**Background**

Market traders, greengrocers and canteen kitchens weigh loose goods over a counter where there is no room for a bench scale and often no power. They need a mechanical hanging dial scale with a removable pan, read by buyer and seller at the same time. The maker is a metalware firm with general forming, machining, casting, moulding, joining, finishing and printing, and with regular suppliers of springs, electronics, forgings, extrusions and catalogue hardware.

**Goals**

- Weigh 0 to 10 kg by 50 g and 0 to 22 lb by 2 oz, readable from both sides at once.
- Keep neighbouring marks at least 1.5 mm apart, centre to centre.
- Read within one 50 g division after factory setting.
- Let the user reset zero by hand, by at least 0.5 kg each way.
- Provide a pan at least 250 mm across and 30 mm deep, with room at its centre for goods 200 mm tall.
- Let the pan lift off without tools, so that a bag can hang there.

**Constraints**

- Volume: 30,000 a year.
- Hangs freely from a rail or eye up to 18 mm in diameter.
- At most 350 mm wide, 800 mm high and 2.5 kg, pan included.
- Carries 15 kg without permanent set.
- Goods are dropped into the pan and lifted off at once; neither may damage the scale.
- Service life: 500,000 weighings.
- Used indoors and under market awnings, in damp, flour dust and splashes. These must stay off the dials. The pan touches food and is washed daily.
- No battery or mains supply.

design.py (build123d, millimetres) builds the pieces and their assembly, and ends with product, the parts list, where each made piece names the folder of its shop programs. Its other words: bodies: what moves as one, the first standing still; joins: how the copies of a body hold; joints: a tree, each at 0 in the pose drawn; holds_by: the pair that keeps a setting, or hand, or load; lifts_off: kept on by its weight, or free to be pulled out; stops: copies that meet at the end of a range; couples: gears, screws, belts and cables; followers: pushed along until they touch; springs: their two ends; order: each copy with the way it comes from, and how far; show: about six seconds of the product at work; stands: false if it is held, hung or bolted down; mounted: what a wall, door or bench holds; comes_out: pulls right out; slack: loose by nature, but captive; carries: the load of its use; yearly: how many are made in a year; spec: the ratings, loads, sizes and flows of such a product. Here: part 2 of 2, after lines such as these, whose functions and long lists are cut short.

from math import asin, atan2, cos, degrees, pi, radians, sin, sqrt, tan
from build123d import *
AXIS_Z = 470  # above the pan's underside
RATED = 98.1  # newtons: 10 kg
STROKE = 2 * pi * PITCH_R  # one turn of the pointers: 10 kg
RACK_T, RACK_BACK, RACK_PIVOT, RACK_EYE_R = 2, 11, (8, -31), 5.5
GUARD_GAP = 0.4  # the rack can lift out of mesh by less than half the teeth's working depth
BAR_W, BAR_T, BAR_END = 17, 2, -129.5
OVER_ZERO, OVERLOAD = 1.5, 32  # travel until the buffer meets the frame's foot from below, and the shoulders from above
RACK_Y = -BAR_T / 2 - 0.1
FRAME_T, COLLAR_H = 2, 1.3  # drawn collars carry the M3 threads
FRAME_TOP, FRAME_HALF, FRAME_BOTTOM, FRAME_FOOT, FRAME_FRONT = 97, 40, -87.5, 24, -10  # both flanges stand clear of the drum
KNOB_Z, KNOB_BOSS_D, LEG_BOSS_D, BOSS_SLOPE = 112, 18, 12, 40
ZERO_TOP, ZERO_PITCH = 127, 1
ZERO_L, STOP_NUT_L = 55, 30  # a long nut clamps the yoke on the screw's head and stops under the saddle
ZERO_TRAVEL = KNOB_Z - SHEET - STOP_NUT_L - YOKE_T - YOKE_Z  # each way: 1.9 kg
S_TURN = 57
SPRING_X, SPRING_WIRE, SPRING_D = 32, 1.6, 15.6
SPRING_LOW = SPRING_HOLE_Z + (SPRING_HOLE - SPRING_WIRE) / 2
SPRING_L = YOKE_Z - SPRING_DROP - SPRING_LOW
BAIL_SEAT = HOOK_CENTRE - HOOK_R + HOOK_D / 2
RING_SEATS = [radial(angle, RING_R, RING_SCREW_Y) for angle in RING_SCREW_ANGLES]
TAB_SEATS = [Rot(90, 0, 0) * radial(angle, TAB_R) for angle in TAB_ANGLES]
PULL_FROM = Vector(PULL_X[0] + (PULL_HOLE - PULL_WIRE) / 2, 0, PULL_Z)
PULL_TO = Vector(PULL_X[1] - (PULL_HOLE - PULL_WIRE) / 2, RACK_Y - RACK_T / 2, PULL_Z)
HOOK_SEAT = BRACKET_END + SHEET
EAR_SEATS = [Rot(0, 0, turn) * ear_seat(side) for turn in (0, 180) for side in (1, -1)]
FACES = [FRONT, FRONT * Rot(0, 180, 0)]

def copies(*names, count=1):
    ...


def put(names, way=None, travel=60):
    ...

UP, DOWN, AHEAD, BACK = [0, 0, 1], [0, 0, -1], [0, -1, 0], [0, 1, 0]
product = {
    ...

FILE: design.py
    "joints": [
        {"name": "weigh", "type": "slide", "on": "case", "moves": "bar", "at": [0, 0, AXIS_Z + FRAME_BOTTOM], "axis": [0, 0, -1],
         "range": [-OVER_ZERO, OVERLOAD], "holds_by": "load"},
        {"name": "mesh", "type": "hinge", "on": "bar", "moves": "rack", "at": [RACK_PIVOT[0], RACK_Y, AXIS_Z + RACK_PIVOT[1]], "axis": [0, 1, 0],
         "range": [0, degrees(GUARD_GAP / -RACK_PIVOT[1])]},
        {"name": "read", "type": "hinge", "on": "case", "moves": "pointers", "at": [0, 0, AXIS_Z], "axis": [0, 1, 0]},
        {"name": "tare", "type": "slide", "on": "case", "moves": "yoke", "at": [0, 0, AXIS_Z + FRAME_TOP], "axis": [0, 0, 1],
         "range": [-ZERO_TRAVEL, ZERO_TRAVEL]},
        {"name": "zero", "type": "screw", "on": "yoke", "moves": "knob", "at": [0, 0, AXIS_Z + KNOB_Z], "axis": [0, 0, 1], "pitch": ZERO_PITCH,
         "range": [-360 * ZERO_TRAVEL / ZERO_PITCH, 360 * (ZERO_TOP - KNOB_Z + 0.5) / ZERO_PITCH], "holds_by": ["Knob-1", "Saddle-1"], "comes_out": True},
        {"name": "swivel", "type": "hinge", "on": "bar", "moves": "hook", "at": [0, 0, AXIS_Z + HOOK_SEAT], "axis": [0, 0, 1], "slack": True},
        {"name": "swing", "type": "ball", "on": "hook", "moves": "pan", "at": [0, 0, AXIS_Z + BAIL_SEAT], "axis": [0, 0, 1], "slack": True, "lifts_off": True},
    ],
    "couples": [
        {"follows": "read", "drive": "weigh", "ratio": 360 / STROKE, "between": ["Pinion-1", "Rack-1"]},
    ],

    "followers": [{"joint": "tare", "between": ["Knob-1", "Saddle-1"], "toward": -1}],
    "stops": [
        {"joint": "weigh", "at": -OVER_ZERO, "between": ["Buffer-1", "Frame-1"]},
        {"joint": "weigh", "at": OVERLOAD, "between": ["Draw bar-1", "Frame-1"]},
        {"joint": "tare", "at": -ZERO_TRAVEL, "between": ["Yoke-1", "Frame-1"]},
        {"joint": "tare", "at": ZERO_TRAVEL, "between": ["Stop nut-1", "Saddle-1"]},
    ],
    "springs": [
        *[{"copy": f"Weighing spring-{k}", "from": ["yoke", [x, 0, AXIS_Z + SPRING_LOW + SPRING_L]], "to": ["bar", [x, 0, AXIS_Z + SPRING_LOW]]}
          for k, x in ((1, -SPRING_X), (2, SPRING_X))],
        {"copy": "Rack spring-1", "from": ["bar", PULL_FROM + (0, 0, AXIS_Z)], "to": ["rack", PULL_TO + (0, 0, AXIS_Z)]},
    ],
    "order": [
        put("Drum-1"),
        put("Frame-1", BACK),
        *[put(f"Drum screw-{k + 1}", Plane(seat).z_dir, 10) for k, seat in enumerate(TAB_SEATS)],
        put(copies("Spacer", count=2), UP),
        put("Saddle-1", UP),
        put("Loop-1", UP),
        put(copies("Loop nut", count=2), DOWN, 12),
        *[put(names, BACK) for names in ("Rear dial-1", ["Dial washer-3", "Dial washer-4"], copies("Rear dial screw", count=2))],
        put(copies("Rear dial nut", count=2), AHEAD),
        {"put": ["Draw bar-1"], "path": [[0, 0, FRAME_BOTTOM + FRAME_T - BAR_END + 0.5], [0, -60, 0]]},
        {"put": ["Guide sleeve-1"], "path": [[13, 0, 0], [0, -60, 0]]},
        put("Guide post-1", AHEAD),
        {"put": ["Stop nut-1"], "path": [[0, 0, -12], [0, -60, 0]]},
        {"group": "yoke", "steps": [
            put("Yoke-1"),
            *[put(f"{name}-{k}", way) for k in (1, 2) for name, way in (("Calibrator", DOWN), ("Calibrator screw", UP))]]},
        put("@yoke", AHEAD),
        {"put": ["Zero screw-1"], "path": [[0, 0, -ZERO_L - 2], [0, -60, 0]]},
        put("Knob-1", UP, 18),
        *[put(name, AHEAD) for name in copies("Rack", "Rack screw", "Rack spring", "Guard post")],
        *[put(name, AHEAD) for name in copies("Weighing spring", count=2)],
        put("Pinion-1", AHEAD),
        put("Bridge-1", AHEAD),
        put(copies("Bridge screw", count=2), AHEAD),
        put("Buffer-1", DOWN),
        {"group": "hook", "steps": [put("Hook bracket-1"), put("Load hook-1", DOWN, 12), {"put": ["Hook washer-1"], "path": [[0, 0, 8], [20, 0, 0]]}]},
        put("@hook", DOWN),
        put("Bracket washer-1", AHEAD),
        put("Bracket screw-1", AHEAD),
        put("Bracket nut-1", BACK),
        # Each pointer is held by its tail while its nut is tightened, so the teeth take no torque.
        *[put(name, BACK) for name in ("Pointer-2", "Pointer washer-2", "Pointer nut-2")],
        # The span is now set by the rear pointer, through the open front.
        *[put(names, AHEAD) for names in ("Dial-1", copies("Dial washer", count=2), copies("Front dial screw", count=2))],
        *[put(name, AHEAD) for name in copies("Pointer", "Pointer washer", "Pointer nut")],
        *[put(f"{name}-{k}", way) for name in ("Cover", "Centre disc", "Trim ring") for k, way in ((1, AHEAD), (2, BACK))],
        *[put(f"Ring screw-{k + 1}", Plane(seat).z_dir, 10) for k, seat in enumerate(face * seat for face in FACES for seat in RING_SEATS)],
        {"group": "pan", "steps": [
            put("Bail-1"),
            put(copies("Pan ear", count=2), DOWN),
            {"put": ["Pan-1"], "path": [[0, 0, 50], [0, -200, 0]]},
            *[put(f"Ear screw-{k + 1}", -Plane(seat).z_dir, 20) for k, seat in enumerate(EAR_SEATS)],
            *[put(f"Ear nut-{k + 1}", Plane(seat).z_dir, 12) for k, seat in enumerate(EAR_SEATS)]]},
        {"put": ["@pan"], "path": [[0, -2, 17], [0, -4.5, 13], [0, -40, 0]]},
        {"put": ["S-hook-1"], "path": [Vector(22, 0, -26).rotate(Axis.Z, S_TURN), Vector(80, 0, 0).rotate(Axis.Z, S_TURN)]},
    ],
    "show": [
        {"move": {"zero": 360, "weigh": ZERO_PITCH}, "seconds": 0.8},
        {"move": {"zero": 0, "weigh": 0}, "seconds": 0.8},
        {"move": {"weigh": 0.35 * STROKE}, "seconds": 1.2},
        {"move": {"weigh": STROKE}, "seconds": 1.8},
        {"move": {"weigh": 0}, "seconds": 1.4},
    ],
    "carries": [{"on": ["Pan-1"], "newtons": RATED}],
    "stands": False,
    "mounted": ["S-hook-1"],
    "spec": {"size": [325, None, 701], "grams": 2200, "loads": [{"on": "Load hook-1", "newtons": RATED, "way": DOWN, "at": [0, 0, AXIS_Z + BAIL_SEAT]}],
             "work": [{"drive": "weigh", "by": "hand", "out": "read", "travel": 360}]},
}
